**Kick-off memo: oxy-fuel cutting robot arm**

Steel fabricators still cut holes and weld edges in plate with a hand torch. They ask for a six-axis robot arm that carries an oxy-fuel machine torch, on its own stand beside a slatted table. We plan 300 a year.

**Work**
- Plate lies 750 mm above the floor; the middle of the cutting area is about 1 m from the robot's centre. Edges are square or bevelled up to 20°.
- Payload 10 kg at the tool flange; reach 1,815 mm to the wrist centre.
- Repeatability ±0.2 mm.
- The arm swings at least 150° either way, to clear the table while plates are changed.
- Speed: at least 150°/s on the three main axes and 270°/s on the wrist axes.

**Place**
- Stand bolted to the floor, within 500 × 500 mm.
- At most 260 kg with stand and torch.
- Spatter and hot dust fall on the arm all day.

**It must fit**
- Tool flange to ISO 9409-1-40-4-M6.
- The customers' three-hose machine torches, barrel 32 mm.
- Propane at 0.5 bar, heating oxygen at 2.5 bar and cutting oxygen at 6 bar, from an overhead festoon; hoses to ISO 3821, unions to EN 560.
- A separate control cabinet with 200 V servo amplifiers and a 24 V supply.

**Safety**
- On a stop or a power failure every axis holds and every gas shuts off.
- A torch that strikes the plate must stop the robot without damage to the arm.
- If the control fails at full speed with full payload, the three main axes must still be stopped within their travel. Parts may need renewal afterwards.

Processes and suppliers are open.

# The design

**1. What the loads ask of each axis**

The worst case is the arm stretched level with 10 kg on the flange, 1.77 m from the shoulder. My mass estimates are 32 kg for the lower arm, 20 for the elbow, 7.5 for the forearm and 3.2 for wrist and torch.

| Axis | Needed | Rated / peak |
|---|---|---|
| J1, swing | inertia: payload 10×1.92² and about 50 for the arm, 87 kg m² in all | 460 / 940 N m |
| J2, shoulder | 9.81 × (32×0.38 + 20×0.76 + 7.5×1.25 + 3.2×1.75 + 10×1.77) ≈ 590 N m | 784 / 1,500 |
| J3, elbow | 9.81 × (7.5×0.5 + 3.2×1 + 10×1) ≈ 170 N m | 245 / 470 |
| J4, forearm roll | 98 N × 0.105 m ≈ 10 N m, wrist bent sideways | 39 / 75 |
| J5, wrist bend | 10 N m, plus the wrist itself | 22 / 43 |
| J6, tool roll | a payload off its axis | 11 / 17 |

J1 carries no weight about its axis. Its peak gives 940 / 87 ≈ 11 rad/s², so it reaches 180°/s in 0.3 s.

**2. Proportions: 150, 760, 100 and 900 mm**

The shoulder stands 150 mm ahead of the swing axis. The lower arm is 760 mm, the elbow offset 100 and the forearm 900. Reach is 150 + 760 + √(100² + 900²) = 1,815 mm. A 600 mm stand puts the shoulder 1,000 mm above the floor, so the forearm comes down on the plate from above.

**3. The elbow motor rides on the elbow**

A parallel link could keep J3's motor at the shoulder. But motor and reducer weigh only 7.4 kg, or 55 N m at J2, which has the torque to spare. The link would add joints in the spatter and limit folding. I drive J3 directly and leave out a balancer too.

The lower arm stands to one side, so the forearm folds past it to 12°. It is a hollow ductile-iron box about 70 × 90 mm with 9 mm walls. From the elbow outward the castings are aluminium A356, because their weight counts on J2 and J3.

**4. Cables inside, gas outside**

J1 has a hollow cycloidal reducer, with its motor beside the axis on a 27:101 gear pair. The 15 mm harness rises through a tube of 39 mm bore. With a motor on the axis, the cables would have to loop round the base in the spatter. The wires twist 167° over 210 mm, or 795° a metre; the encoder cables bear 820.

J4 is a hollow strain wave unit whose liner, 16 mm in bore, passes the 7 mm wrist harness. The three gas hoses make a 22 mm pack that cannot pass there, and a leak inside a closed casting with motors would be dangerous. They run outside, carried by a bent rod above the forearm. With 100 N at its tip the 14.3 mm rod sees 100 × 670 / 286 ≈ 230 MPa at its socket, so it is S355. The hole for its welded hose hanger weakens it further out and is to be tested.

**5. A slim wrist with its motors behind it**

With J6's motor in the wrist, the flange would move out by the motor's 78 mm. The payload alone would then take 98 × 0.183 = 18 of J5's 22 N m. Instead two flat 100 W motors lie across the forearm, 120 and 192 mm behind the wrist. Belts drive J5's reducer, and a cross shaft whose mitre gears turn J6's reducer.

The forearm's waist is 68 mm outside and 55 inside. About 120 N m there gives 120,000 / 17,700 ≈ 7 MPa: stiffness decides, not strength.

**6. Stopping a runaway**

J1 holds ½ × 87 × 3.14² ≈ 430 J. Its 25 mm stop pin is soft S355 in polyurethane sleeves. Bending by 22° it absorbs about 920 N m × 0.38 ≈ 350 J, and the sleeves take the rest. That limits the force on its seat to an estimated 41 kN, and the pin is renewed. J2's pin is tempered 42CrMo4. An estimated 95 kN bends it to 750 MPa, just the yield strength of that steel at 25 mm, so it may stay slightly bent and is then renewed too, as the brief allows. J3 meets a polyurethane pad at either end of its travel. These loads leave out the motors: J1's rotor turns 122 times as fast as the arm, and a failed control may still be driving it. What the motors add at all three axes' stops must be worked out before release.

**7. A torch that can be hit**

A sprung mount between flange and torch trips at 12 N m and opens a switch in the stop circuit. Three solenoid valves on the elbow close without power, with flashback arrestors on their outlets. All six motors have spring-applied brakes.

**8. The stand**

Four 32 mm square tubes stand under the foot bolts, with one flat bar across each side. J1's peak puts 940 / (4 × 0.136) = 1.7 kN on each side, or 4.3 kN along its bar. The bar buckles at about 11.7 kN.

**Making 300 a year**
- Base, turret, lower arm: sand-cast ductile iron. Elbow, forearm, wrist and belt covers: sand-cast A356. They need draft and core openings, which double as cable mouths and hand holes.
- Reducer seats over 100 mm: ground to H7.
- Shafts, flange, adapter, bushes: turned bar. J1's gears are also hobbed and hardened.
- Flat covers, motor plates, valve tray and hood: laser-cut sheet, bent where needed. Gaskets: laser-cut foam.
- Torch bracket: milled from a block. Hose boom: bent rod.
- Cable-mouth guards: sintered nylon, which follows the curved skin without a mould.
- Stand: sawn tube and bar welded between plates; the robot's seat is milled afterwards.
- Bought: motors, reducers, bearings, belts, mitre gears, torch, valves, breakaway mount.

**Assembly and service**
1. Join J1's reducer, turret and cable tube on the bench; set them on the base and bolt from below.
2. Add J1's motor, then J2's reducer and motor, then the lower arm.
3. Build elbow and nose with their drives; bolt them on.
4. Build the wrist and its harness in the forearm. Draw its plugs back through J4 as the forearm goes on.
5. Fit the valves on the elbow. Plug the harnesses together through its rear opening; close the covers.
6. On site, fit stand, boom, torch and hoses.

The encoder board comes out on a side hatch with the robot bolted down. Belts are tensioned by sliding their motors ±2 mm. Notches on every axis take a gauge at zero.

**Check against the brief**
The model does not yet have four changes called for below: stand bars that bear a runaway, a stop that keeps a runaway arm off the stand, flaps on the lower arm's cable mouths, and a combined limit on J4, J5 and J6 to protect the hoses.
- Payload 10 kg: met on static torque at every axis, with its centre at the flange. J4's bearing carries 132 of its 258 N m with the arm level, so the controller must keep J3 below 10 rad/s² there.
- Reach: met, 1,815 mm.
- Plate height and bevel: met in the middle of the area, where the nozzle reaches 750 mm height with the torch 26° off upright. Square edges and the rest of the area are to be tested.
- Repeatability: to be tested. J1's gear pair alone allows 0.12 / 75.75 / 32.54 × 1,815 ≈ 0.09 mm of play.
- Swing: met, ±167°. The encoder cables then have only 3% of their permitted twist left, so their life is to be tested.
- Speed: rated 175°/s on the slowest main axis and 300°/s on the slowest wrist axis. The latter needs 5,000 rpm from J5's motor; to be tested.
- Floor space: met, 440 × 440 mm.
- Mass: 233 kg estimated, 236 with the thicker stand bars named under Runaway; to be weighed.
- Flange, torch barrel and unions: met, with four M6 and a 6 mm dowel hole on a 40 mm circle, a clamp bored 32 mm, and EN 560 unions G1/4 at the valves and G1/8 at the torch.
- Hoses: met on ISO 3821, which asks for orange on propane, not red. Both lengths of that hose, from the festoon and to the torch, are orange. The slack that the supply hoses need between festoon and elbow over the whole swing is still to be worked out. Missed on bend and twist at the wrist's extremes, as told at the end.
- Gas pressures: met, the valves are rated at 10 bar; flow is to be tested.
- Cabinet: met on 200 V motors and 24 V brakes and valves. The encoders also need a 1 A supply at 5.2 V from it; whether it has that supply is to be asked of the buyer.
- Spatter: missed at the lower arm's two cable mouths, which are open to dust; the rest is to be tested. The castings round the drives are closed and the outside wires sleeved. So are the encoder cables at J1's and J2's motors and the breakaway switch's cable beside the torch, which in its own jacket alone could melt and short. The two mouths need slit silicone flaps round the harness. It shifts in them as J2 and J3 turn, so the flaps' slits and their hold on the edge guards are still to be worked out.
- Gas shut-off: met by normally closed valves, once the cabinet drops their supply.
- Holding: every motor has a spring brake; the holding torque is to be tested.
- Torch strike: to be tested.
- Runaway: missed at the stand's bars and on J2's travel toward the stand; the rest is to be tested. 41 kN at 160 mm puts 6.6 kN m into the stand, seven times J1's peak. That is about 30 kN along each bar, and in one direction of swing it pushes them. The bars will then probably buckle, at 11.7 kN. At 15.9 mm thick instead of 9.5 they would bear 11.7 × (15.875 / 9.525)³ ≈ 54 kN, for 3 kg more. But on the outside of the legs they would stand 6 mm further out, toward the wrist, which can already strike the stand when the lower arm leans 108° from upright. So the controller must keep the arm clear of the stand, and where stronger bars can go is still to be worked out. Once the control has failed, nothing keeps the arm clear: J2's stop acts only at 147° from upright, so the wrist can strike the stand first. A mechanical stop that prevents this without costing the reach is still to be worked out too. J2's stop tilts base and stand with 95 kN × 0.13 m ≈ 12.4 kN m. The bars are welded to the outside of the legs, so their load bends both: the bars' bending, legs, foot plate, welds and floor anchors are still to be worked out for both loads. Inspect the stand whenever the pin is renewed.

The weakest point is the hose pack. At the extremes of the wrist I estimate a 24 mm bend radius, where 50 is advised in motion, and 325° of twist, where 220° is advised. Programs that keep winding J4 and J6 the same way will wear the hoses early. I keep the free loop with nothing clipped to the fork, but a worn hose leaks gas beside the flame, so before release the controller must limit J4, J5 and J6 together to what keeps the pack's bend radius above 50 mm and its twist below 220°. Those limits are still to be worked out, and will cost some of the wrist's travel; whether square cuts and 20° bevels stay possible all over the plate is then to be tested.

design.py (build123d, millimetres) builds the pieces and their assembly, and ends with product, the parts list, where each made piece names the folder of its shop programs. Its other words: bodies: what moves as one, the first standing still; joins: how the copies of a body hold; joints: a tree, each at 0 in the pose drawn; stops: copies that meet at the end of a range; couples: gears, screws, belts and cables; cables: drawn only; order: each copy with the way it comes from, and how far; show: about six seconds of the product at work; stands: false if it is held, hung or bolted down; mounted: what a wall, door or bench holds; yearly: how many are made in a year; spec: the ratings, loads, sizes and flows of such a product; drives: what moves each axis; tools: tool points with their payload; harnesses: wires and cables with their ends, holds and runs, cut to length. Part 1 of 5:

FILE: design.py
"""Six-axis cutting robot, 10 kg at 1815 mm reach, on its stand, with an oxy-fuel torch and its hoses.

Each link has a frame on its own axis: x forward, y to the robot's left, z up."""

import functools
import math
from bisect import bisect
from itertools import accumulate, groupby
from typing import NamedTuple

from build123d import *


# ---------------------------------------------------------------- Skeleton
STAND_H = 600
SHOULDER_X, SHOULDER_Z = 150, 400
LOWER_ARM, ELBOW_OFFSET, FOREARM, WRIST_L = 760, 100, 900, 105
LEAN, DIP, ROLL, BEND = 6, 46, 18, 47  # pose: lower arm from upright, forearm below level and rolled to its left, wrist from straight

BASE = Pos(0, 0, STAND_H) * Rot(0, 0, 180)  # base and turret
ARM = BASE * Pos(SHOULDER_X, 0, SHOULDER_Z) * Rot(0, LEAN, 0)
ELBOW = ARM * Pos(0, 0, LOWER_ARM) * Rot(0, DIP - LEAN, 0)
FORE = ELBOW * Pos(0, 0, ELBOW_OFFSET) * Rot(-ROLL, 0, 0)
FORK = FORE * Pos(FOREARM, 0, 0)
WRIST = FORK * Rot(0, BEND, 0)

# ---------------------------------------------------------------- Shop standards
X, Y, Z = Vector(1, 0, 0), Vector(0, 1, 0), Vector(0, 0, 1)
UP = (Align.CENTER, Align.CENTER, Align.MIN)
DRAFT, STOCK = 1.5, 3  # of sand castings
LEAD = 0.5  # lead-in chamfer
FIT = 0.02  # least clearance of a spigot in its H7 bore
PRESS, SMALL_PRESS = 0.01, 0.008  # interference of a bearing's k5 seat, over and under 10 across; outer rings slide into H7 bores
BORING_HEAD = 100  # larger seats are ground to H7 instead of bored
PLATE, SHEET, GASKET = 4.76, 1.9, 1  # gaskets are closed-cell nitrile foam, squeezed by half at the screws and drawn at their free thickness
PITCH = {3: 0.5, 4: 0.7, 5: 0.8, 6: 1, 8: 1.25, 10: 1.5, 16: 2, 20: 1.5, 25: 1.5, 32: 1.5}  # fine from 20 up, for glands
CLEARANCE = {3: 3.4, 4: 4.5, 5: 5.5, 6: 6.6, 8: 9, 10: 11, 16: 18}
COUNTERBORE = {3: 6, 4: 8, 5: 10, 6: 11, 8: 15, 10: 18, 16: 33}
CAP_HEAD = {3: (5.5, 2.5), 4: (7, 3), 5: (8.5, 4), 6: (10, 5), 8: (13, 6), 10: (16, 8)}  # ISO 4762: head, key
BUTTON_HEAD = {3: (5.7, 1.65, 2), 4: (7.6, 2.2, 2.5), 5: (9.5, 2.75, 3)}  # ISO 7380: head, height, key
DRILL_POINT, JIG_DRILL_POINT = 140, 118
REAMING_STOCK, REAMER_RUNOUT, SLOT_PLAY = 0.2, 2, 1.5


# ---------------------------------------------------------------- Places and outlines
def at(way, level, u=0, v=0):
    """The point at that level on the axis `way`; u and v are its other two coordinates, in the order x, y, z."""
    return Vector(level, u, v) if abs(way.X) > 0.9 else Vector(u, level, v) if abs(way.Y) > 0.9 else Vector(u, v, level)


def seat(origin, way, x_dir=None):
    """A place whose z axis points along `way`."""
    return Plane(origin, x_dir or (Y if abs(way.X) > 0.9 else X), way).location


def spot(place, *point):
    return (place * Pos(*point)).position


def heading(place, way):
    return spot(place, way) - place.position


def polar(radius, degrees, u=0, v=0):
    return u + radius * math.cos(math.radians(degrees)), v + radius * math.sin(math.radians(degrees))


def ring(place, pcd, count, z=0):
    """A bolt circle that straddles the place's x axis."""
    return [spot(place, *polar(pcd / 2, (k + 0.5) * 360 / count), z) for k in range(count)]


def grid(way, level, us, vs):
    return [at(way, level, u, v) for u in us for v in vs]


def oblong(u0, v0, u1, v1, r):
    """An outline is a list of its corner arcs (centre u, centre v, radius), anticlockwise; a hollow corner has a negative radius."""
    return [(u1 - r, v0 + r, r), (u1 - r, v1 - r, r), (u0 + r, v1 - r, r), (u0 + r, v0 + r, r)]


def square(side, r, u=0, v=0):
    return oblong(u - side / 2, v - side / 2, u + side / 2, v + side / 2, r)


def swung(outline, degrees, u=0, v=0):
    return [(*polar(math.hypot(a, b), math.degrees(math.atan2(b, a)) + degrees, u, v), r) for a, b, r in outline]


def corner_arcs(outline, grow=0):
    """Start, middle and end of each corner arc; straight tangents join them."""
    pairs = zip(outline, outline[1:] + outline[:1])
    normals = [math.degrees(math.atan2(b[1] - a[1], b[0] - a[0]) - math.acos((a[2] - b[2]) / math.dist(a[:2], b[:2]))) for a, b in pairs]
    arcs = []
    for k, (u, v, r) in enumerate(outline):
        sweep = (normals[k] - normals[k - 1]) % 360 - (360 if r < 0 else 0)
        arcs.append([polar(r + grow, normals[k - 1] + sweep * f, u, v) for f in (0, 0.5, 1)])
    return arcs


def contour(outline, way, level, grow=0):
    if len(outline) == 1:
        u, v, r = outline[0]
        return Wire.make_circle(r + grow, Plane(seat(at(way, level, u, v), way)))
    arcs = [[at(way, level, *p) for p in arc] for arc in corner_arcs(outline, grow)]
    return Wire([edge for k, arc in enumerate(arcs) for edge in (Edge.make_line(arcs[k - 1][2], arc[0]), Edge.make_three_point_arc(*arc))])


def slab(outline, way, low, high, grow=0):
    return Solid.extrude(Face(contour(outline, way, low, grow)), at(way, high - low))


def drafted(outline, way, parting, *ends, edge=0, grow=0, draft=DRAFT):
    """A cast block: full size at its parting, tapering to one end or two, which have an edge radius."""
    slope = math.tan(math.radians(draft))
    block = Solid.make_loft([contour(outline, way, level, grow - slope * abs(level - parting)) for level in sorted((parting, *ends))], ruled=True)
    rims = [e for e in block.edges() if any(abs((e @ 0.5).dot(at(way, 1)) - end) < 1e-3 for end in ends)]
    return block.fillet(edge, rims) if edge else block


def half_section(profile, place=Location()):
    """The face that is revolved: corners (r, z) or (r, z, fillet radius)."""
    face = Face(Wire.make_polygon([(p[0], 0, p[1]) for p in profile]))
    for r, z, radius in (p for p in profile if len(p) == 3):
        face = face.fillet_2d(radius, [face.vertices().sort_by_distance((r, 0, z))[0]])
    return face.moved(place)


def revolved(profile, place=Location()):
    return Solid.revolve(half_section(profile), 360, Axis.Z).moved(place)


def stepped(start, *steps, bore=False, lead=LEAD):
    """Corners (r, z) of a shaft or bore from z = start through steps (diameter, up to z); each edge that stands out has a lead-in."""
    out, points, z0 = -1 if bore else 1, [], start
    for k, (d, z1) in enumerate(steps):
        before, after = (not 0 <= n < len(steps) or out * (d - steps[n][0]) >= 2 * lead + 0.2 for n in (k - 1, k + 1))
        points += [(d / 2 - out * lead, z0), (d / 2, z0 + lead)] if before else [(d / 2, z0)]
        points += [(d / 2, z1 - lead), (d / 2 - out * lead, z1)] if after else [(d / 2, z1)]
        z0 = z1
    return points


def turn(outside, inside=None, mode=Mode.ADD):
    """Revolves a round part about z between its outside and its bore."""
    inside = inside or [(0, outside[0][1]), (0, outside[-1][1])]
    revolve(half_section(outside + inside[::-1]), Axis.Z, mode=mode)


def rod(d, start, way, length):
    return Solid.make_cylinder(d / 2, length, Plane(start, z_dir=way))


# ---------------------------------------------------------------- Machined features and screwed joints
class Cut(NamedTuple):
    """A machined feature. `way` points out of the metal, and `points` are the mouths' centres.

    kind: face, pocket (with an outline); bore (a fit), recess, sink (flat-bottomed); drill, ream, nut (through); hole, tap, dowel (blind).
    core: the cast hole under a bore or recess, or the drilled depth under a tap or dowel."""

    name: str
    kind: str
    way: Vector
    points: list
    d: float
    depth: float
    core: float = 0
    outline: list = None
    point: float = DRILL_POINT

    def moved(self, place):
        return self._replace(way=heading(place, self.way), points=[spot(place, p) for p in self.points])

    @property
    def tap_drill(self):
        return round(self.d - PITCH[self.d] + 0.01, 1)

    @property
    def drilled(self):
        return self.core or self.depth + (REAMER_RUNOUT if self.kind == "dowel" else 2 * PITCH[self.d])

    def solids(self):
        r, h = self.d / 2, self.depth
        if self.outline:
            top = self.points[0].dot(at(self.way, 1))
            return [slab(self.outline, self.way, top, top - h * self.way.dot(at(self.way, 1)))]
        tip = 1 / math.tan(math.radians(self.point / 2))
        if self.kind in ("tap", "dowel"):
            core = self.tap_drill / 2 if self.kind == "tap" else r - REAMING_STOCK / 2
            wall = [(r, 0), (r, -h), (core, -h), (core, -self.drilled), (0, -self.drilled - core * tip)]
        elif self.kind == "bore":
            wall = [(r + LEAD, 0), (r, -LEAD), (r, -h), (0, -h)]
        else:
            wall = [(r, 0), (r, -h), (0, -h - r * tip * (self.kind == "hole"))]
        tool = revolved([(0, 0), *wall])
        return [tool.moved(Plane(p, z_dir=self.way).location) for p in self.points]


def pocket(name, way, floor, depth, outline, kind="pocket"):
    return Cut(name, kind, way, [at(way, floor) + way * depth], 0, depth, outline=outline)


def facing(name, way, level, stock, u0, v0, u1, v1):
    return pocket(name, way, level, stock, oblong(u0, v0, u1, v1, 1), "face")


def zero_notch(way, floor, depth, r0, r1, degrees, u=0, v=0):
    """Each axis has a notch 6 H8 in both its links; a flat gauge enters the two only at the axis's zero"""
    return pocket("zero notch", way, floor, depth, swung([(r0, 0, 3), (r1, 0, 3)], degrees, u, v))


def machine(cuts):
    """Takes the features out of the part that is being built, side by side."""
    for _, side in groupby(cuts, lambda cut: (cut.way, cut.kind == "face")):
        add([solid for cut in side for solid in cut.solids()], mode=Mode.SUBTRACT)


def thread(d, start, end, male=False, pitch=None):
    return {"male": male, "d": d, "pitch": pitch or PITCH[d], "from": list(start), "to": list(end)}


class Bolts(NamedTuple):
    """A set of like screws: where they enter their threads, the way to their heads, size, length and what they clamp."""

    points: list
    way: Vector
    m: int
    length: float
    grip: float
    standard: str = "ISO4762"

    def moved(self, *places):
        return self._replace(way=heading(places[0], self.way), points=[spot(place, p) for place in places for p in self.points])

    def lifted(self, height):
        return [p + self.way * height for p in self.points]

    @property
    def thread_depth(self):
        return math.ceil(self.length - self.grip + 1.5 * PITCH[self.m])

    def tapped(self, name="screws", through=0):
        return Cut(name, "nut" if through else "tap", self.way, self.points, self.m, through or self.thread_depth)

    def clear(self, name="screws", back=False):
        """Clearance holes, drilled from the heads' side or from the back."""
        return Cut(name, "drill", -self.way if back else self.way, self.lifted(0 if back else self.grip), CLEARANCE[self.m], self.grip)

    def sunk(self, depth, name="screws"):
        return [Cut(name, "sink", self.way, self.lifted(self.grip + depth), COUNTERBORE[self.m], depth), self.clear(name)]

    def threads(self):
        return [thread(self.m, p, p - self.way * self.thread_depth) for p in self.points]


class Dowels(NamedTuple):
    """Pins across a joint face: where they cross it, the way out of the piece that they are pressed into, size, and the length that stands out."""

    points: list
    way: Vector
    d: int
    length: float
    proud: float

    def moved(self, place):
        return self._replace(way=heading(place, self.way), points=[spot(place, p) for p in self.points])

    def seats(self):
        return Cut("dowels", "dowel", self.way, self.points, self.d, self.length - self.proud)

    def holes(self, through=0):
        return Cut("dowels", "ream" if through else "dowel", -self.way, self.points, self.d, through or self.proud + 1)

    def hole_and_slot(self):
        """For a pair: the first pin locates, and the second only clocks, in a slot that points at the first."""
        first, second = self.points
        along, across = (second - first).normalized(), [axis for axis in (X, Y, Z) if abs(axis.dot(self.way)) < 0.5]
        ends = [(*[(second + along * step).dot(axis) for axis in across], self.d / 2) for step in (-SLOT_PLAY, SLOT_PLAY)]
        return [self._replace(points=[first]).holes(), Cut("dowel slot", "pocket", -self.way, [second], 0, self.proud + 1, outline=ends)]

    def places(self):
        return [Plane(p + self.way * self.proud, z_dir=-self.way).location for p in self.points]


# ---------------------------------------------------------------- Sculpted bodies
def rib_section(x, y0, y1, z0, z1, n, mid, slope):
    """The outline across x: y0 to y1 wide at height mid, z0 to z1 high. n: 2 an ellipse, 6 nearly square. Both halves lean in by slope."""
    y, half, edges = (y0 + y1) / 2, (y1 - y0) / 2, []
    for high in (z1 - mid, z0 - mid):
        lean = slope * abs(high)
        turns = [k * math.pi / 400 for k in range(401)]
        rise = [abs(math.sin(t)) ** (2 / n) if 0 < k < 400 else 0 for k, t in enumerate(turns)]
        across = [math.copysign(abs(math.cos(t)) ** (2 / n), math.cos(t)) for t in turns]
        fine = [Vector(x, y + (half - lean * r) * a, mid + high * r) for a, r in zip(across, rise)]
        run = [0, *accumulate((b - a).length for a, b in zip(fine, fine[1:]))]
        spots = [(bisect(run, s := run[-1] * k / 12) - 1, s) for k in range(1, 12)]
        points = [fine[0], *(fine[i] + (fine[i + 1] - fine[i]) * ((s - run[i]) / (run[i + 1] - run[i])) for i, s in spots), fine[-1]]
        ways = [Vector(0, -lean, way * high).normalized() * (run[-1] / 12) for way in (1, -1)]
        edges.append(Edge.make_spline(points, ways, parameters=list(range(13)), scale=False))
    return Wire(edges)


def even(rows):
    """Rows at even steps, on curves that pass through the given ones and never overshoot them."""
    steps = [math.hypot(b[0] - a[0], max(abs(v - u) for u, v in zip(a[1:5], b[1:5]))) for a, b in zip(rows, rows[1:])]
    rates = [[(v - u) / h for u, v in zip(a, b)] for a, b, h in zip(rows, rows[1:], steps)]
    slopes = [rates[0], *([2 * p * q / (p + q) if p * q > 0 else 0 for p, q in zip(a, b)] for a, b in zip(rates, rates[1:])), rates[-1]]
    out, count = [], min(max(round(sum(steps) / 20), 10), 36)
    for i in range(count):
        s, k = i * sum(steps) / (count - 1), 0
        while k < len(steps) - 1 and s > steps[k]:
            s, k = s - steps[k], k + 1
        t, h = s / steps[k], steps[k]
        weights = ((1 + 2 * t) * (1 - t) ** 2, t * t * (3 - 2 * t), t * (1 - t) ** 2 * h, t * t * (t - 1) * h)
        out.append([sum(w * v for w, v in zip(weights, column)) for column in zip(rows[k], rows[k + 1], slopes[k], slopes[k + 1])])
    return out


def body(rows, plane=Plane.XY, draft=DRAFT):
    """A smooth solid along the plane's x through rows (x, y0, y1, z0, z1, n, mid)."""
    return Solid.make_loft([plane * rib_section(*row, math.tan(math.radians(draft))) for row in even(rows)])


# ---------------------------------------------------------------- Bought drives
class Reducer(NamedTuple):
    """z = 0 is the case's seat; the output looks to -z, the input to +z. Diameters come with the z at which they end."""

    bought: str
    ratio: float
    flange: tuple
    neck: tuple
    output: tuple
    pilot: tuple
    bore: float
    case_bolts: tuple  # circle, count, thread, length
    output_bolts: tuple  # the same, and the thickness that they clamp
    grams: tuple  # case, output, input

    @property
    def case_screws(self):
        pcd, count, m, length = self.case_bolts
        return Bolts(ring(Pos(), pcd, count), -Z, m, length, -self.flange[1])

    @property
    def output_screws(self):
        pcd, count, m, length, grip = self.output_bolts
        return Bolts(ring(Pos(), pcd, count, self.output[1]), -Z, m, length, grip)


J1_GEAR = Reducer("cycloidal reducer 50C, hollow, 32.54 to 1, 490 N m, with main bearings and seals", 32.54,
                  (222, -24), (192, -48), (176, -58), (192, 10), 52, (208, 8, 8, 40), (112, 9, 10, 30, 16), (4000, 10500, 800))
J2_GEAR = Reducer("cycloidal reducer 80N, 129 to 1, 784 N m, with main bearings and seals", 129,
                  (189, -24), (160, -36), (140, -45), (160, 14), 36, (174, 16, 8, 40), (108, 12, 10, 35, 19), (3400, 5900, 170))
J3_GEAR = Reducer("cycloidal reducer 25N, 126 to 1, 245 N m, with main bearings and seals", 126,
                  (133, -20), (113, -32), (94, -40), (113, 10), 20, (123, 16, 5, 30), (68, 9, 8, 25, 14), (1500, 2300, 180))
# J4's bearing takes 132 N m with the arm level and 10 kg on; the controller keeps J3 under 10 rad/s2 then, for its rated 258 N m
J4_GEAR = Reducer("strain wave reducer, hollow unit 25 with crossed roller bearing, 50 to 1, 39 N m", -50,
                  (115, -9), (90, -17), (76, -21), (90, 27.5), 36, (102, 12, 4, 20), (57, 12, 4, 12, 7), (1428, 420, 200))
J5_GEAR = Reducer("strain wave reducer, unit 20 with crossed roller bearing and an input shaft on two ball bearings, 100 to 1, 28 N m", -100,
                  (70, 10), (56, -13), (45, -17), (50, 13), 21, (64, 12, 3, 16), (32, 8, 4, 10, 4), (400, 180, 70))
J6_GEAR = Reducer("strain wave reducer, flat unit 17 with crossed roller bearing, 50 to 1, 11 N m", -50,
                  (62, -19), (49, -24), (42, -28), (48, 4), 20, (56, 10, 3, 25), (33, 8, 3, 12, 7), (290, 130, 45))


class Motor(NamedTuple):
    """z = 0 is the flange's face; stator, brake and encoder follow along +z, the shaft points to -z."""

    bought: str
    side: float
    ends: tuple  # z at which flange, stator, brake and encoder end
    cap: float  # diameter of the encoder
    pilot: tuple  # diameter, height
    shaft: tuple  # diameter, length, key width (0: a flat)
    bolts: tuple  # circle, thread, length
    sockets: tuple  # power and encoder: plug, mouth, way out
    grams: float

    @property
    def screws(self):
        pcd, m, length = self.bolts
        return Bolts(ring(Pos(), pcd, 4), Z, m, length, self.ends[0])


SERVO = "AC servo motor 200 V {}, with 24 V spring brake and 17-bit absolute encoder"
J1_MOTOR = Motor(SERVO.format("1.5 kW, 4.8 N m, 130 frame, oil-sealed shaft"), 130, (12, 98, 135, 173), 90, (110, 5), (22, 42, 6), (145, 8, 25),
                 (("M23 6", (12, 83, 117), X), ("M12 8", (22, 57, 155), X)), 8600)
J2_MOTOR = Motor(SERVO.format("2.5 kW, 8 N m, 130 frame, oil-sealed shaft"), 130, (12, 112, 147, 185), 90, (110, 5), (22, 42, 6), (145, 8, 25),
                 (("M23 6", (-25, -83, 130), -X), ("M12 8", (-22, -57, 167), -X)), 11500)
J3_MOTOR = Motor(SERVO.format("1 kW, 3.2 N m, 80 frame, oil-sealed shaft"), 80, (8, 78, 110, 136), 66, (70, 4), (19, 35, 6), (90, 6, 18),
                 (("Mini-Fit 2x3", (4, -48, 94), -Y), ("JST XH 8", (-4, -40, 122), -Y)), 3400)
J4_MOTOR = Motor(SERVO.format("400 W, 1.27 N m, 60 frame"), 60, (7, 58, 88, 110), 54, (50, 3), (14, 24, 0), (70, 4, 12),
                 (("Micro-Fit 2x3", (8, -14, 116), Z), ("JST GH 8", (8, -2, 116), Z)), 1600)
WRIST_MOTOR = Motor(SERVO.format("100 W, 0.32 N m, flat 60 frame"), 60, (7, 34, 58, 78), 44, (50, 3), (8, 15, 0), (70, 4, 12),
                    (("Micro-Fit 2x3", (-10, 24.5, 63.5), -X), ("JST GH 8", (-10, 24.5, 74.5), -X)), 800)
FLAT = 0.5  # depth of the flat under a set screw
KEY_RISE, KEYWAY_RISE = 2.5, 2.8  # DIN 6885 key 6 x 6

# ---------------------------------------------------------------- Clips, grease ports, seals and bores
# Rubber-lined P-clips: z is the screw's axis, the bundle runs along y on the -x side
CLIP_W, CLIP_WALL, CLIP_TAB = 12, 2, 1.6
BASE_BUNDLE, ARM_BUNDLE, WRIST_BUNDLE, HOSE_BUNDLE = 15, 12, 7, 22
CLIP_SCREW = Bolts([Vector()], Z, 5, 10, CLIP_TAB)
GREASE_M, GREASE_THREAD = 8, 10


class Seal(NamedTuple):
    """A rotary shaft seal to DIN 3760, with the taper that leads its lip onto the shaft: diameter at the tip, and length."""

    shaft: float
    outside: float
    width: float
    tip: float = 0
    taper: float = 0


J1_SEAL, TRUNNION_SEAL, CROSS_SEAL = Seal(45, 62, 8, 41.5, 5), Seal(30, 40, 5, 27.3, 3), Seal(8, 14, 4, 6.5, 1.5)
# The three motors whose shafts stand in grease come with a seal in the pilot, which keeps it from their brakes
MOTOR_SEALS = {130: Seal(25, 40, 7), 80: Seal(22, 35, 7)}  # by frame


def tapered(profile, seal):
    """Ends a shaft's profile in the seal's taper."""
    (r, _), (_, end) = profile[-2:]
    return [*profile[:-2], (r, end - seal.taper), (seal.tip / 2, end)]


def grease_port(place, wall):
    return Cut("grease port", "tap", Z, [Vector()], GREASE_M, GREASE_THREAD, wall).moved(place)


def spot_face(name, place, d, depth):
    return Cut(name, "sink", Z, [Z * depth], d, depth).moved(place)


def bore(name, place, d, z0, z1, core=0, kind="bore"):
    """A bore along the place's z axis, from its mouth at z0 to z1."""
    return Cut(name, kind, Z if z0 > z1 else -Z, [Z * z0], d, abs(z1 - z0), core).moved(place)


# ---------------------------------------------------------------- Stand and base
FOOT, FOOT_R, FOOT_T, FOOT_PITCH = 280, 25, 18, 230
STAND_TOP_T, STAND_FOOT, STAND_FOOT_T, STAND_HOLE, ANCHOR_PITCH = 25, 440, 12.7, 150, 370
STAND_SKIM = 0.4  # the robot's seat is milled round the plate's middle
STAND_SEAT = [pocket("robot's seat", Z, 0, STAND_SKIM, swung(oblong(88, -152, 152, 152, 9), 90 * k)) for k in range(4)]
LEG, TUBE_WALL, LEG_PITCH = 31.75, 3.18, FOOT_PITCH  # a leg stands under each foot bolt
LEG_L = STAND_H - STAND_TOP_T - STAND_FOOT_T
BRACE_W, BRACE_T, BRACE_L = 25.4, 9.525, 570  # a flat bar across each side takes J1's torque
BRACE_SLANT = math.degrees(math.asin(LEG_PITCH / BRACE_L))
BRACE_SEAT = Pos((LEG_PITCH + LEG + BRACE_T) / 2, 0, STAND_FOOT_T + LEG_L / 2) * Rot(BRACE_SLANT, 0, 0)
WASHER_T = 3
FOOT_BOLTS = Bolts(ring(Pos(), FOOT_PITCH * math.sqrt(2), 4), Z, 16, 40, FOOT_T + WASHER_T, "ISO4017")
FOOT_DOWELS = Dowels([Vector(126, -66) * side for side in (1, -1)], Z, 10, 24, 10)

BASE_R, BASE_H, BASE_ROOM_R = 137, 158, 120
DECK_LOW, DECK_HIGH = 84, 107
BOX_X, BOX_BACK, BOX_W, BOX_TOP = -195, -140, 148, 138
TURRET_LOW, TURRET_TOP = 160, 248
J1_SEAT = Pos(0, 0, TURRET_LOW)
J1_FLOOR = TURRET_LOW + J1_GEAR.output[1]
J1_ZERO, J2_ZERO, J3_ZERO, J4_ZERO, J6_ZERO = -60, 165, 150, 270, 180  # where the zero notches lie round their axes
# The sockets lie in line with the way to the cable room; their plate comes out 130 on its leads, and is wired there
BOX_WINDOW, BOX_WAY = oblong(-54, 10, 54, 96, 8), oblong(-50, 16, 50, DECK_LOW - 6, 10)
CONNECTOR_PLATE = oblong(-70, 2, 70, 106, 6)
PLATE_X = BOX_X - GASKET - PLATE
SOCKET_ZS = (28, 77)  # power, encoders
SOCKET_SEATS = [seat((PLATE_X, 0, z), -X, Z) for z in SOCKET_ZS]
SOCKET_PITCHES = (103, 83)  # between the screws of bulkhead housings of size 16B and 10B
SOCKET_CUTOUTS = [oblong(-17.5, 9 - pitch / 2, 17.5, pitch / 2 - 9, 2) for pitch in SOCKET_PITCHES]
SOCKET_SCREWS = [Bolts(grid(Z, 0, (-16, 16), (-pitch / 2, pitch / 2)), Z, 4, 8, 4) for pitch in SOCKET_PITCHES]
SOCKET_DEPTH = 14
SOCKET_CONTACTS = [[((-22.5, -7.5, 7.5), (7, 6.5, 4, 2), 3.4), ((22.5,), (4.6, 2.5, 5, 5), 1.5)], [((0,), (4.6, 7.5, 6, 7), 2.4)]]  # modules: places, grid, bore
PLATE_SCREWS = Bolts(grid(X, BOX_X, (-63, 63), (10, 54, 98)), -X, 5, 12, GASKET + PLATE)
PLATE_EARTHS, BASE_EARTH = [seat((BOX_X - GASKET, y, SOCKET_ZS[1]), X) for y in (41, -41)], seat((BOX_BACK, 24, 87), -X)
EARTH_SEATS = [*PLATE_EARTHS, BASE_EARTH]
LOCK_WASHER_T, EARTH_LUG_T = 0.5, 1
EARTH_SCREW = Bolts([Vector()], Z, 4, 6, LOCK_WASHER_T + EARTH_LUG_T)
BOTTOM_D, BOTTOM_Z = 264, 6
BOTTOM_SCREWS = Bolts(ring(Pos(), 254, 6, BOTTOM_Z), -Z, 4, 10, SHEET, "ISO7380")
BOARD_L, BOARD_W, BOARD_T, BOARD_HOLE = 100, 50, 1.6, 3.2
CELL_HOLDER, CELL_PEGS, CELL_PEG_D = (-28, -12), (10.425, 27.375), 3.2  # Bulgin BX0123
# Board and cell come out on a hatch in the base's right side, with the robot bolted down
HATCH_Y, HATCH, HATCH_WINDOW, BOARD_SPACER = -142, oblong(-66, 10, 66, 92, 6), oblong(-54, 23, 54, 79, 5), 10
HATCH_PAD_W, HATCH_PAD_TOP = 140, 96
HATCH_SCREWS = Bolts(grid(Y, HATCH_Y, (-59, 0, 59), (17, 85)), -Y, 4, 10, SHEET + GASKET, "ISO7380")
BOARD_SEAT = seat((0, HATCH_Y - GASKET + BOARD_SPACER, 51), Y)
BOARD_SCREWS = Bolts(grid(Z, 0, (-45, 45), (-20, 20)), Z, 3, 6, BOARD_T)
SPACER_SCREWS = BOARD_SCREWS._replace(way=-Z, grip=SHEET).moved(BOARD_SEAT * Pos(0, 0, -BOARD_SPACER))
# J2's hard stop is a tempered pin in a polyurethane sleeve. An overrun at full speed, some 95 kN, bends it to 750 MPa
STOP_D, STOP_DEPTH, STOP_H, STOP_PRESS, STOP_SLEEVE_D, STOP_SLEEVE_H = 25, 34, 22, 0.035, 39, 20
STOP_PIN = stepped(-STOP_DEPTH, (STOP_D + STOP_PRESS, STOP_H), lead=1)
# J1's is a longer, soft pin in two such sleeves. The drive's peak bends it to 125 MPa. In an overrun at full speed with 10 kg, 430 J,
# it yields by 22 degrees and is renewed; so its seat never takes more than 41 kN
J1_STOP, J1_STOP_H = Pos(-160, 0, BOX_TOP), STOP_H + STOP_SLEEVE_H
J1_STOP_PIN = stepped(-STOP_DEPTH, (STOP_D + STOP_PRESS, J1_STOP_H), lead=1)
RIM_NOTCHES = [pocket("rim notch", Z, BASE_H - 20, 20, swung([(BASE_R - 1, 0, 8), (BASE_R + 17, 0, 8)], angle)) for angle in (-90, -30, 30, 90)]
# The harness hangs from a gland on the turret through the standing tube and its bush, and goes on in a slack curve to a clip
# The tube is pressed into the carrier on the bench: its spigot centres it before its taper meets the lip of J1's seal
CABLE_TUBE_L, CABLE_TUBE_SPIGOT, CABLE_TUBE_LAND = TURRET_TOP - 1 - J1_FLOOR, (J1_GEAR.bore + 2 * PRESS, 15), 20
CABLE_TUBE = (tapered(stepped(-3.8, (62, 0), CABLE_TUBE_SPIGOT, (J1_SEAL.shaft, CABLE_TUBE_L)), J1_SEAL), stepped(-3.8, (39, CABLE_TUBE_L), bore=True))
BUSH_SEAT = Pos(0, 0, J1_FLOOR - 7)
CABLE_BUSH = (stepped(-14, (45.8, 0), (51.6, 2.9)), stepped(-14, (36, 2.9), bore=True, lead=3))
BASE_CLIP = seat((-20, 74, DECK_LOW), -Z, -Y)
PLUG = Bolts([Vector()], Z, 8, 8, 0, "ISO4026")  # flush, set in thread sealant
DECK_PLUGS = PLUG._replace(points=ring(Pos(), 222, 4, DECK_HIGH))
DECK_HOLES = DECK_PLUGS.tapped("deck plugs", DECK_HIGH - DECK_LOW + 2)  # they hold the casting on the mill
# Old grease leaves J1 from under its reducer: through a port of the carrier, and a drilling in the deck
J1_DRAIN_ANGLE, J1_DRAIN_Z, GREASE_WAY, PORT_SEAL = -23, 93, 8, 15
J1_PORT = Pos(*polar(72, J1_DRAIN_ANGLE), J1_FLOOR)
J1_DRAIN = Rot(0, 0, J1_DRAIN_ANGLE) * seat((BASE_R - 1.3, 0, J1_DRAIN_Z), X)
BASE_CUTS = [
    facing("foot", -Z, 0, STOCK, BOX_X - 10, -FOOT / 2 - 2, FOOT / 2 + 2, FOOT / 2 + 2),
    Cut("bottom cover", "recess", -Z, [Vector()], BOTTOM_D + 1, BOTTOM_Z, 2 * BASE_ROOM_R - 4),
    BOTTOM_SCREWS.tapped("bottom cover"),
    FOOT_BOLTS.clear("foot bolts", back=True),
    *J1_GEAR.output_screws.moved(J1_SEAT).sunk(2, "J1 carrier"),
    Cut("cable bush", "recess", -Z, [Z * DECK_LOW], 46, J1_FLOOR - DECK_LOW),
    *FOOT_DOWELS.hole_and_slot(),
    CLIP_SCREW.moved(BASE_CLIP).tapped("clip"),
    facing("rim", Z, BASE_H, STOCK, -BASE_R, -BASE_R, BASE_R, BASE_R),
    Cut("J1 carrier", "bore", Z, [Z * DECK_HIGH], J1_GEAR.output[0], DECK_HIGH - J1_FLOOR),
    Cut("cable tube", "recess", Z, [Z * J1_FLOOR], 63, 4, 44),
    bore("bush's collar", BUSH_SEAT, 52, 3, 0, 44, "recess"),
    bore("stop sleeve", J1_STOP, STOP_SLEEVE_D + 3, 2, 0, 0, "recess"),
    bore("stop pin", J1_STOP, STOP_D, 0, -STOP_DEPTH),
    *RIM_NOTCHES,
    zero_notch(Z, BASE_H - 8, 8, 120, 138, J1_ZERO),
    Cut("grease port", "sink", Z, [J1_PORT.position], PORT_SEAL, 1.6),
    Cut("grease port", "hole", Z, [J1_PORT.position], GREASE_WAY, J1_FLOOR - J1_DRAIN_Z + 4),
    Cut("J1 drain", "tap", Z, [Vector()], GREASE_M, GREASE_THREAD, 63).moved(J1_DRAIN),
    Cut("foot bolts", "sink", Z, FOOT_BOLTS.lifted(FOOT_T + 2), COUNTERBORE[16], 2),
    facing("connector plate", -X, BOX_X, STOCK, -BOX_W / 2 - 2, -STOCK, BOX_W / 2 + 2, BOX_TOP + 4),
    PLATE_SCREWS.tapped("connector plate"),
    EARTH_SCREW.moved(BASE_EARTH).tapped("earth"),
    facing("hatch", -Y, HATCH_Y, STOCK, -HATCH_PAD_W / 2 - 2, -STOCK, HATCH_PAD_W / 2 + 2, HATCH_PAD_TOP + 2),
    HATCH_SCREWS.tapped("hatch"),
]

# ---------------------------------------------------------------- Turret
MODULE, PINION_TEETH, WHEEL_TEETH, BACKLASH = 1.5, 27, 101, 0.06
J1_CENTRES = MODULE * (PINION_TEETH + WHEEL_TEETH) / 2
J1_MOTOR_ANGLE = 174
J1_MOTOR_XY = polar(J1_CENTRES, J1_MOTOR_ANGLE)
J1_MOTOR_SEAT = Pos(*J1_MOTOR_XY, TURRET_TOP)
GEAR_Z, GEAR_ROOM_TOP, SEAL_TOP = 205, 224, 244
# The centre gear runs in two bearings 64 apart, with both meshes between them: one in the carrier, one in the turret under a wave washer
BEARING_6812, CENTRE_WASHER = (60, 78, 10), (70, 77.5, 0.8, 2)  # washer: bore, outside, thickness, fitted height
CENTRE_WASHER_Z = GEAR_ROOM_TOP + BEARING_6812[2]
WHEEL_W, WHEEL_BORE, PINION_W, PINION_L, PINION_HUB = 15, 62, 17, 37, 34
WHEEL_SEAT = Pos(0, 0, GEAR_Z) * Rot(0, 0, J1_MOTOR_ANGLE)
PINION_SEAT = Pos(*J1_MOTOR_XY, GEAR_Z) * Rot(0, 0, J1_MOTOR_ANGLE)
WHEEL_SCREWS = Bolts(ring(Pos(), 80, 6), Z, 6, 16, 8)
PINION_WASHER = (28, 4)
PINION_SCREW = Bolts([Z * 1], -Z, 8, 20, PINION_WASHER[1] + 1)
CHEEK_Y, J2_SEAT_Y, J2_MOTOR_Y = 27, 30, 75
J2_SEAT = seat((SHOULDER_X, J2_SEAT_Y, SHOULDER_Z), Y)
J2_MOTOR_SEAT = seat((SHOULDER_X, J2_MOTOR_Y, SHOULDER_Z), Y)
DRUM = [(0, 153), (136, 153), (136, 179, 5), (119, 181, 6), (116, 250, 10), (0, 255)]
# The shoulder is a barrel on a short neck; its lower half runs on as a cowl under the J2 motor
BARREL, COWL_END, COWL_WALL, COWL_TOP = [(SHOULDER_X, SHOULDER_Z, 112), (140, 384, 107)], 124, 13, 432
# The neck stays within the drum's top. Rows: y, and x of its foot's rear and front, and of its head's
NECK = [(CHEEK_Y, 10, 104, 41, 175), (55, 11, 93, 43, 165), (80, 13, 74, 46, 148), (98, 17, 52, 50, 128)]
MOTOR_PAD = [(-108, 194, 12), (-38, 194, 12), (-34, 246, 8), (-156, 246, 8), (-150, 226, 14), (-126, 198, 14)]
# The robot is lifted as drawn, by two eyes: this one takes about 55 kg and the lower arm's 115; it hangs within 10 degrees of upright
LIFT_LUG, LIFT_LUG_END = oblong(228, 396, 257, 435, 7), 166
EYE_SEAT = Pos(242.5, 148, 430) * Rot(0, 0, 90)
J1_LUG, J1_LUG_W = [(166, 167, 4), (166, 183, 4), (110, 228, 4), (110, 167, 4)], 25
DRUM_PAD, NIPPLE_BOSS = oblong(-30, 170, 60, 215, 6), [(SHOULDER_X, SHOULDER_Z + 106, 14)]
J2_STOP_R, J2_STOP_ANGLE = 130, 238
J2_STOP = seat(at(Y, CHEEK_Y + 1, *polar(J2_STOP_R, J2_STOP_ANGLE, SHOULDER_X, SHOULDER_Z)), -Y)
TURRET_GLAND = Pos(0, 0, TURRET_TOP + 7)
POST_H, POST_STUD = 35, 8
POST_SEAT = Pos(58, -86, TURRET_TOP) * Rot(0, 0, 90)
TURRET_NIPPLES = [Pos(62, -48, TURRET_TOP), Pos(SHOULDER_X, 54, SHOULDER_Z + 116)]
TURRET_VENTS = [Pos(-12, -76, TURRET_TOP), seat((SHOULDER_X + 108, 54, SHOULDER_Z), X)]  # let the air out at the first filling
TURRET_CUTS = [
    facing("J1 seat", -Z, TURRET_LOW, 7, -138, -138, 138, 138),
    bore("J1 pilot", J1_SEAT, J1_GEAR.pilot[0], 0, 12, 172),
    bore("centre gear bearing", Pos(), BEARING_6812[1], GEAR_ROOM_TOP, CENTRE_WASHER_Z + CENTRE_WASHER[3], 48),
    bore("lip seal", Pos(), J1_SEAL.outside, SEAL_TOP - J1_SEAL.width, SEAL_TOP),
    bore("tube's end", Pos(), 48, SEAL_TOP, TURRET_TOP, 0, "recess"),
    J1_GEAR.case_screws.moved(J1_SEAT).tapped("J1 case"),
    zero_notch(-Z, TURRET_LOW + 8, 8, 126, 140, J1_ZERO),
    pocket("J1 motor seat", Z, TURRET_TOP, 8, oblong(-176, -68, -28, 90, 9)),
    pocket("clip post seat", Z, TURRET_TOP, 8, oblong(-110, -126, 120, -38, 9)),
    bore("J1 motor pilot", J1_MOTOR_SEAT, J1_MOTOR.pilot[0], 0, -6, 56),
    J1_MOTOR.screws.moved(J1_MOTOR_SEAT).tapped("J1 motor"),
    spot_face("gland", TURRET_GLAND, 44, STOCK)._replace(kind="recess"),
    Cut("gland", "nut", Z, [TURRET_GLAND.position], 32, 7),
    CLIP_SCREW.moved(POST_SEAT).tapped("clip post"),
    *[grease_port(place, 26) for place in (TURRET_NIPPLES[0], TURRET_VENTS[0])],
    *[cut for place, wall in ((TURRET_NIPPLES[1], 55), (TURRET_VENTS[1], 47)) for cut in (spot_face("grease port", place, 15, 4), grease_port(place, wall))],
    spot_face("eye bolt", EYE_SEAT, 33, 5),
    Cut("eye bolt", "tap", Z, [EYE_SEAT.position], 10, 20),
    bore("J2 seat", J2_SEAT, J2_GEAR.flange[0] + 2, -STOCK, 0, 150, "recess"),
    bore("J2 pilot", J2_SEAT, J2_GEAR.pilot[0], 0, 16, 120),
    J2_GEAR.case_screws.moved(J2_SEAT).tapped("J2 case"),
    bore("stop sleeve", J2_STOP, STOP_SLEEVE_D + 3, 1, 0, 0, "recess"),
    bore("stop pin", J2_STOP, STOP_D, 0, -STOP_DEPTH),
    zero_notch(-Y, CHEEK_Y + 8, 8, 102, 116, J2_ZERO, SHOULDER_X, SHOULDER_Z),
    pocket("J2 motor seat", Y, J2_MOTOR_Y, STOCK, square(133, 18, SHOULDER_X, SHOULDER_Z)),
    bore("J2 motor pilot", J2_MOTOR_SEAT, J2_MOTOR.pilot[0], 0, -14, 102),
    J2_MOTOR.screws.moved(J2_MOTOR_SEAT).tapped("J2 motor"),
]

# ---------------------------------------------------------------- Lower arm
ALONG_ARM = Plane((0, 0, 0), Z, -X)
# Rows: height above J2, outer and inner side, half the depth, fullness
ARM_ROWS = [(20, -40, -14, 62, 4), (75, -60, -4, 70, 4), (122, -104, -24, 62, 4.5), (176, -127, -57, 53, 5), (240, -128, -58, 48, 5.5),
            (450, -128, -58, 44, 5.5), (615, -128, -58, 43, 5.5), (668, -113, -58, 45, 5), (718, -83, -59, 47, 4), (765, -80, -61, 48, 4)]
ARM_ROOM_ROWS = [(98, -68, -34, 50, 4), (128, -96, -42, 51, 4.5), (180, -118, -66, 43, 5), (240, -119, -67, 39, 5),
                 (450, -119, -67, 35, 5), (612, -119, -67, 34, 5), (662, -105, -67, 35, 4.5), (694, -86, -68, 35, 4)]
SKIRT_Y, ELBOW_HUB_Y = 24, -57
SHOULDER_HUB = [(0, -50), (96, -45, 10), (98, -20, 2), (107, -18, 5), (107, SKIRT_Y + STOCK), (0, SKIRT_Y + 8)]  # r, y: a boss stands out of the skirt
HUB_RIB = [(-50, 100, 3), (8, 100, 3), (4, 112, 6), (-50, 160, 3)]  # y, z: between the skirt and the arm's inner side
HUB_ROOM_R, HUB_ROOM_Y = 98, -8
ELBOW_HUB = [(0, -88), (58, -85, 9), (58, ELBOW_HUB_Y + STOCK), (0, ELBOW_HUB_Y + 6)]
J2_OUT = seat((0, J2_SEAT_Y, 0), Y)
J3_SEAT_Y = -22
J3_OUT = seat((0, J3_SEAT_Y, LOWER_ARM), Y)
# The stop lugs' radial faces meet the pin's sleeve 2 degrees past J2's limits; the rear one carries a lifting eye
EYE_TILT = 10
J2_FRONT_LUG = [*swung([(90, 4, 4), (132, 4, 4), (131, 14, 4)], 33.6), (20, 96, 4)]
J2_REAR_LUG = [(0, 105, 4), *swung([(-50, 113, 4)], EYE_TILT), *swung([(139, -4, 4), (92, -4, 4)], 137.4), (0, 63, 4)]
ARM_EYE_SEAT = Rot(0, -EYE_TILT, 0) * Pos(-69, -40, 114) * Rot(0, 0, 50)
ARM_DRAINS = [seat((0, -48, 0), -Y), seat((0, -86, LOWER_ARM), -Y)]  # J2's and J3's grease comes out through their carriers
CABLE_MOUTHS = [[(0, 118, 26), (0, 142, 26)], [(0, 655, 21), (0, 680, 21)]]
WINDOW, WINDOW_Y = [(0, -18, 18), (0, 18, 18)], -126
WINDOW_COVER = [(0, -26, 25), (0, 26, 25)]
WINDOW_HEIGHTS = (240, 555)
WINDOW_SEATS = [seat((0, WINDOW_Y, z), -Y) for z in WINDOW_HEIGHTS]
WINDOW_SCREWS = Bolts(grid(Z, 0, (0,), (-43, 43)), Z, 4, 8, SHEET, "ISO7380")
ARM_CLIPS = [seat((9, -92, z + 14), -Y) for z in WINDOW_HEIGHTS]
ARM_EARTH = ARM_CLIPS[1] * Pos(1, -20, 20)
# J3's hard stops are two polyurethane pads, met square on 1 degree past its limits: one under a lug of the nose, which meets an anvil on the arm's front,
# and one on the arm's back, which meets a lug of the housing. An overrun at full speed with 10 kg, 83 J, squeezes a pad by 8, with 21 kN
J3_FOLDED, J3_OPEN, J3_SPARE = 12, 232, 1  # between lower arm and forearm
BUFFER_L, BUFFER_W, BUFFER_H, BUFFER_FLOOR, BUFFER_Y = 40, 26, 25, 6, -74
BUFFER_SCREWS = Bolts(grid(Z, 0, (-11, 11), (0,)), Z, 5, 16, BUFFER_FLOOR)
BUFFER_EDGE_Y = BUFFER_Y - BUFFER_W / 2 - 1
ANVIL_X, ANVIL_Z = 56, LOWER_ARM - 86
ARM_BUFFER = seat((-38, BUFFER_Y, LOWER_ARM - 120), -X, Z)
GUARD_GAP, GUARD_BED, GUARD_WALL, GUARD_BRIM, GUARD_DEPTH = 0.5, 0.1, 2.5, 4, 10  # edge guards of the mouths, bedded in sealant
ARM_CUTS = [
    Cut("skirt", "recess", Y, [Y * (SKIRT_Y + 8)], 246, 8, 180),
    bore("J2 carrier", J2_OUT, J2_GEAR.output[0], HUB_ROOM_Y - J2_SEAT_Y, J2_GEAR.output[1]),
    Cut("elbow hub", "recess", Y, [Vector(0, ELBOW_HUB_Y + 6, LOWER_ARM)], 120, 6),
    bore("J3 carrier", J3_OUT, J3_GEAR.output[0], ELBOW_HUB_Y - J3_SEAT_Y, J3_GEAR.output[1]),
    *J2_GEAR.output_screws.moved(J2_OUT).sunk(22, "J2 carrier"),
    *J3_GEAR.output_screws.moved(J3_OUT).sunk(12, "J3 carrier"),
    *[pocket("window cover", -Y, WINDOW_Y, STOCK, [(u, v + z, r + 1) for u, v, r in WINDOW_COVER]) for z in WINDOW_HEIGHTS],
    WINDOW_SCREWS.moved(*WINDOW_SEATS).tapped("window covers", 8),
    *[spot_face("clip", place, 15, 2) for place in ARM_CLIPS],
    CLIP_SCREW.moved(*ARM_CLIPS).tapped("clips"),
    spot_face("earth", ARM_EARTH, 15, 2),
    EARTH_SCREW.moved(ARM_EARTH).tapped("earth"),
    *[cut for place, wall in zip(ARM_DRAINS, (34, 25)) for cut in (spot_face("drain", place, 15, 2), grease_port(place, wall))],
    pocket("eye bolt", -Y, -25, 32, swung(oblong(-96, 114, -47, 134, 9), EYE_TILT)),
    Cut("eye bolt", "tap", Z, [Vector()], 10, 20).moved(ARM_EYE_SEAT),
    pocket("buffer", Y, BUFFER_EDGE_Y, 32, swung(oblong(-26, -30, 0, 30, 9), 0, ARM_BUFFER.position.X, ARM_BUFFER.position.Z)),
    BUFFER_SCREWS.moved(ARM_BUFFER).tapped("buffer"),
    zero_notch(Y, SKIRT_Y - 8, 8, 96, 110, J2_ZERO),
    zero_notch(Y, ELBOW_HUB_Y - 8, 8, 53, 63, J3_ZERO, 0, LOWER_ARM),
]

# ---------------------------------------------------------------- Elbow
ELBOW_SIDE = [(0, 0, 79), (58, 148, 13), (-150, 131, 20), (-150, 70, 20)]
ELBOW_ROOM = [(0, 0, 68), (68, 43, -12), (44, 140, 12), (-141, 122, 14), (-141, 73, 14)]  # it leaves a wall of 10 behind the nose's seat
ELBOW_RIGHT, ELBOW_PARTING, ELBOW_LEFT, ELBOW_FRONT, ELBOW_REAR, ELBOW_WALL = -54, 45, 84, 66, -165, 6
J3_SEAT = seat((0, J3_SEAT_Y, 0), Y)
J3_MOTOR_Y = 56
J3_MOTOR_SEAT = seat((0, J3_MOTOR_Y, 0), Y, at(Y, 0, *polar(1, DIP)))
J3_BOSS = [(0, -60), (82, -60), (82, -2), (56, -2, 4), (52, 10, 6), (27, 10, 6), (27, 40, 6), (40, 40), (40, 50), (0, 50)]  # r, y
J3_CORE = [(65, -54), (65, -25), (53, -25), (53, -13), (44, -13), (44, 3, 4), (20, 3, 4), (20, 62)]
COVER_Y, COVER_END, COVER_WALL, COVER_BRIM, COVER_BRIM_T = 88, 200, 4, 9, 6
MOTOR_COVER = swung([(35, -83, 19), (35, 62, 19), (2, 108, 23), (-35, 36, 19), (-35, -83, 19)], DIP)
COVER_RIBS = [(-30, 186), (-8, 186), (14, 160)]  # across its front: height, and y of the end
COVER_SCREWS = Bolts([at(Y, COVER_Y, u, v) for u, v, _ in swung([(58.5, -75, 0), (58.5, 50, 0), (2, 135.5, 0), (-58.5, 30, 0), (-58.5, -75, 0)], DIP)], Y, 4, 14, COVER_BRIM_T)
FRONT_OPENING = [(u, v + ELBOW_OFFSET, r) for u, v, r in ((45, -36, 15), (68, -25, 10), (68, 25, 10), (45, 36, 15), (-20, 14, 12), (-20, -14, 12))]
REAR_OPENING, REAR_COVER = oblong(-30, 72, 60, 128, 10), oblong(-47, 62, 77, 138, 8)
REAR_SCREWS = Bolts(grid(X, ELBOW_REAR, (-39, 69), (72, 128)), -X, 4, 10, SHEET + GASKET, "ISO7380")
GROMMET_SEAT, GROMMET_HOLE, GROMMET_BORE = seat((ELBOW_REAR - GASKET, -10, 100), -X), 12, 3.5  # it closes on the valves' bundle of 4
STUB_SEAT = seat((23, ELBOW_RIGHT + 1, ELBOW_OFFSET), -Y)
STUB_D, STUB_L, STUB_BORE, STUB_FLAT = 54, 82, 30, 6  # the gland's flat is 34 wide, and carries its O-ring all round
STUB = ([*stepped(-3, (46 - FIT, 0), (74, 3), (STUB_D, STUB_L - 4))[:-2], (STUB_D / 2, STUB_L - 4), (STUB_D / 2 - 4, STUB_L), (0, STUB_L)],
        [(STUB_BORE / 2 + 1, -3), (STUB_BORE / 2, -2), (STUB_BORE / 2, STUB_L - 8), (0, STUB_L - 8)])
STUB_SCREWS = Bolts([Vector(*polar(32, a)) for a in (-40, 25, 90)], Z, 4, 10, 3)
STUB_GLAND = seat((0, STUB_FLAT - STUB_D / 2, 55), -Y)

STUB_CUTS = [STUB_SCREWS.clear(back=True), spot_face("gland", STUB_GLAND, 38, STUB_FLAT)._replace(kind="recess"), Cut("gland", "nut", -Y, [STUB_GLAND.position], 25, 14)]
FOLDED_ARM = Rot(0, J3_FOLDED - J3_SPARE - 90, 0) * Pos(0, 0, -LOWER_ARM)  # the lower arm on its stop, seen from the elbow
NOSE_BUFFER = FOLDED_ARM * seat((ANVIL_X + BUFFER_H, BUFFER_Y, ANVIL_Z), -X, Z)
NOSE_CHEEKS = {63: [(-81, 60, 7), (-44, 60, 7), (-38, 100, 22)], 119: [(-79, 61, 7), (-44, 61, 7), (-40, 76, 12)]}  # outlines by x: it flares out over that pad
STOP_FACE = BUFFER_H - ARM_BUFFER.position.X  # from the arm's centre line; the lug's corners lie along the arm and across it
HOUSING_LUG, HOUSING_LUG_FOOT = (swung([(low, -face - 3, 3), (86, -126, 3), (93, -131, 3), (high, -face - 3, 3)], -J3_OPEN - J3_SPARE)
                                 for face, low, high in ((STOP_FACE, 96, 137), (STOP_FACE - 27, 78, 156)))
HOUSING_LUG_BACKING = oblong(-46, 104, 34, 170, 10)
ELBOW_CLIP = seat((-62, -42, 80), Y, -Z)
ELBOW_POST = ELBOW_CLIP * Pos(0, 0, CLIP_TAB)  # holds that clip down, and carries the wrist harness's on J4's axis
WRIST_CLIP = ELBOW_POST * Pos(0, 0, POST_H)
BACK_TOP, BACK_FOOT = (at(Y, ELBOW_PARTING, *corner_arcs(ELBOW_SIDE)[corner][end]) for corner, end in ((3, 2), (0, 0)))  # of the sloping back
SUPPLY_CLIPS = [seat(BACK_TOP, Y.cross(BACK_FOOT - BACK_TOP).normalized(), Y) * Rot(0, -DRAFT, 0) * Pos(-15, along, 0) for along in (25, 70)]
VALVE_PAD_Z = 147
TRAY_SCREWS = Bolts(grid(Z, VALVE_PAD_Z, (-140, -118), (-8, 28)), Z, 5, 10, SHEET, "ISO7380")
TOP_CLIP = seat((24, 30, 162), Z, Y)
NOSE_L = 54
NOSE_FRONT = ELBOW_FRONT + NOSE_L
J4_SEAT = seat((NOSE_FRONT, 0, ELBOW_OFFSET), -X)
# Six of the J4 reducer's twelve screws hold it on the nose; the other six go on through the nose into the housing
J4_SHORT_SCREWS, J4_LONG_SCREWS = (J4_GEAR.case_screws._replace(points=[J4_GEAR.case_screws.points[k] for k in holes]) for holes in ((0, 1, 5, 6, 10, 11), (2, 3, 4, 7, 8, 9)))
NOSE_SCREWS = J4_LONG_SCREWS._replace(length=75, grip=NOSE_L + J4_LONG_SCREWS.grip).moved(J4_SEAT * Pos(0, 0, NOSE_L))
NOSE_DOWELS = Dowels(grid(X, ELBOW_FRONT, (-26,), (ELBOW_OFFSET - 47, ELBOW_OFFSET + 47)), X, 8, 20, 10)
ELBOW_CUTS = [
    facing("motor cover", Y, COVER_Y, STOCK, -125, -125, 125, 125),
    pocket("J3 motor seat", Y, J3_MOTOR_Y, STOCK, swung(square(86, 9), DIP)),
    bore("J3 motor pilot", J3_MOTOR_SEAT, J3_MOTOR.pilot[0], 0, -5, 38),
    J3_MOTOR.screws.moved(J3_MOTOR_SEAT).tapped("J3 motor"),
    COVER_SCREWS.tapped("motor cover"),
    bore("J3 seat", J3_SEAT, J3_GEAR.flange[0] + 3, ELBOW_RIGHT - J3_SEAT_Y, 0, 104, "recess"),
    bore("J3 pilot", J3_SEAT, J3_GEAR.pilot[0], 0, 12, 86),
    J3_GEAR.case_screws.moved(J3_SEAT).tapped("J3 case"),
    zero_notch(-Y, ELBOW_RIGHT + 5, 5, 66, 78, J3_ZERO),
    bore("stub seat", STUB_SEAT, 76, STUB_SEAT.position.Y - BUFFER_EDGE_Y, 0, 0, "recess"),
    bore("stub", STUB_SEAT, 46, 0, -14),
    STUB_SCREWS.moved(STUB_SEAT).tapped("stub"),
    Cut("clip", "nut", -Y, [spot(ELBOW_CLIP, 0, 0, -12)], 5, 12),
    pocket("nose seat", X, ELBOW_FRONT, 13, oblong(-66, 36, 100, 172, 9)),
    NOSE_SCREWS.tapped("nose"),
    NOSE_DOWELS.seats(),
    facing("rear cover", -X, ELBOW_REAR, 6, -56, 45, 86, 155),
    REAR_SCREWS.tapped("rear cover"),
    pocket("valve pad", Z, VALVE_PAD_Z, 7, oblong(-180, -66, -104, 96, 9)),
    TRAY_SCREWS.tapped("valve tray", 13),
    spot_face("hose clip", TOP_CLIP, 28, 4),
    CLIP_SCREW.moved(TOP_CLIP).tapped("hose clip"),
    CLIP_SCREW.moved(*SUPPLY_CLIPS).tapped("supply clips"),
]
J3_NIPPLE = seat((0, 26, -75), -Z)
ELBOW_CUTS += [spot_face("grease port", J3_NIPPLE, 15, 4), grease_port(J3_NIPPLE, 30)]

NOSE_R = 61
NOSE_ROWS = [(63, -63, 85, -63, 63, 3.8, 0), (93, -62, 73, -62, 62, 2.6, 0), (123, -NOSE_R, NOSE_R, -NOSE_R, NOSE_R, 2, 0)]
BELT_PITCH, BELT_LAND, BELT_BACK, BELT_TOOTH = 3, 0.38, 0.8, 1.15  # HTD 3M


class Pulley(NamedTuple):
    """Only the motors' pulleys have flanges: a belt is hung between them, and slides onto the plain pulley as the motor goes in."""

    teeth: int
    belt: float
    bore: float
    width: float
    flanged: bool

    @property
    def r(self):
        return self.teeth * BELT_PITCH / (2 * math.pi)


J4_DRIVER, J4_DRIVEN = Pulley(36, 9, 14, 13, True), Pulley(48, 9, 26, 15, False)
WRIST_PULLEY = Pulley(26, 6, 8, 10, True)
WRIST_DRIVEN = WRIST_PULLEY._replace(flanged=False)
J4_CENTRES, J5_CENTRES, J6_CENTRES = 44.6, 120, 192  # belts 216, 318 and 462 long
J4_INPUT_END, J4_INPUT_BORE, J4_PULLEY_SPIGOT = 33.5, 29, 3
J4_PULLEY_SCREWS = Bolts(ring(Pos(), 35.5, 6), Z, 3, 20, J4_DRIVEN.width)
J4_MOTOR_SEAT = seat((ELBOW_FRONT - PLATE, J4_CENTRES, ELBOW_OFFSET), -X)
J4_PULLEY_SEATS = [J4_SEAT * Pos(x, 0, J4_INPUT_END) for x in (0, J4_CENTRES)]
J4_PLATE = [(25, -25, 6), (25, 25, 6), (0, 39, 10), (-25, 25, 6), (-25, -25, 6), (0, -39, 10)]
J4_PLATE_SCREWS = Bolts(grid(Z, -PLATE, (0,), (-40, 40)), Z, 5, 12, PLATE)
TENSION = 2  # travel of a motor plate each way
BOOM_D, BOOM_SOCKET, BOOM_BEND_R = 14.287, 30, 28  # bright-drawn bar: 230 MPa with 100 N at its tip
BOOM_SEAT = Pos(NOSE_FRONT - BOOM_SOCKET, 47, ELBOW_OFFSET + 54)
# Its set screws stand in drilled seats, so that it can neither turn nor slide out
BOOM_SCREW_L, BOOM_SCREW_SUNK = 8, 2
BOOM_SCREW_SEATS = Cut("set screw seats", "hole", Z, grid(Z, BOOM_D / 2, (8, 21), (0,)), 5.2, 1.7, point=JIG_DRILL_POINT)
BOOM_SET_SCREWS = [BOOM_SEAT * Pos(p + Z * (BOOM_SCREW_L - BOOM_SCREW_SUNK)) for p in BOOM_SCREW_SEATS.points]
NOSE_CUTS = [
    facing("back", -X, ELBOW_FRONT, STOCK, -90, 35, 87, 171),
    J4_PLATE_SCREWS.moved(J4_MOTOR_SEAT).tapped("motor plate"),
    Cut("room for the motor screws' tips", "hole", -X, [p + X * PLATE for p in J4_MOTOR.screws.moved(J4_MOTOR_SEAT).points if p.Y > J4_CENTRES], CLEARANCE[6], 2),
    *[Cut("nose screws", "drill", way, NOSE_SCREWS.lifted(level), CLEARANCE[NOSE_SCREWS.m], NOSE_L / 2) for way, level in ((-X, 0), (X, NOSE_L))],
    *NOSE_DOWELS.hole_and_slot(),
    facing("J4 seat", X, NOSE_FRONT, STOCK, -90, 35, 66, 171),
    bore("J4 pilot", J4_SEAT, J4_GEAR.pilot[0], 0, 29, 56),
    J4_SHORT_SCREWS.moved(J4_SEAT).tapped("J4 case"),
    zero_notch(X, NOSE_FRONT - 6, 6, 58, 68, J4_ZERO, 0, ELBOW_OFFSET),
    Cut("boom socket", "hole", X, [spot(BOOM_SEAT, BOOM_SOCKET, 0, 0)], 14.5, BOOM_SOCKET),
    pocket("buffer", -Y, BUFFER_Y + BUFFER_W / 2 + 2, 30, swung(oblong(-46, -30, 40, 0, 9), J3_SPARE - J3_FOLDED, NOSE_BUFFER.position.X, NOSE_BUFFER.position.Z)),
    BUFFER_SCREWS.moved(NOSE_BUFFER).tapped("buffer", 16),
    Cut("boom set screws", "nut", Z, [spot(place, 0, 0, 2) for place in BOOM_SET_SCREWS], 5, 9),
]

# ---------------------------------------------------------------- Forearm
# The nose's taper runs on through the adapter, whose skirt covers the J4 reducer, into the forearm's root
ADAPTER_X = NOSE_FRONT - J4_GEAR.output[1]
ADAPTER_T, ADAPTER_SKIRT, ROOT_R = 14, -20, 52.5
ADAPTER_SEAT = seat((ADAPTER_X, 0, 0), X)
ADAPTER = ([(NOSE_R - LEAD, ADAPTER_SKIRT), (NOSE_R, ADAPTER_SKIRT + LEAD), (NOSE_R, -12), (ROOT_R, ADAPTER_T)],
           stepped(ADAPTER_SKIRT, (J4_GEAR.flange[0] + 2, -11), (111, -7), (J4_GEAR.neck[0] + 2, -3), (J4_GEAR.output[0], 0), (27, 11.7), (36, ADAPTER_T), bore=True))
LINER = (stepped(-72, (24, 0), (26.8, 11.7), (35.8, 13.7)), stepped(-72, (16, 13.7), bore=True, lead=2))
ROOT_X = ADAPTER_X + ADAPTER_T - FOREARM  # the forearm is drawn from the wrist's centre
ROOT_SEAT = seat((ROOT_X, 0, 0), X)
ROOT_SCREWS = Bolts([way * 42 for way in (X, Y, -X, -Y)], Z, 6, 20, 8)
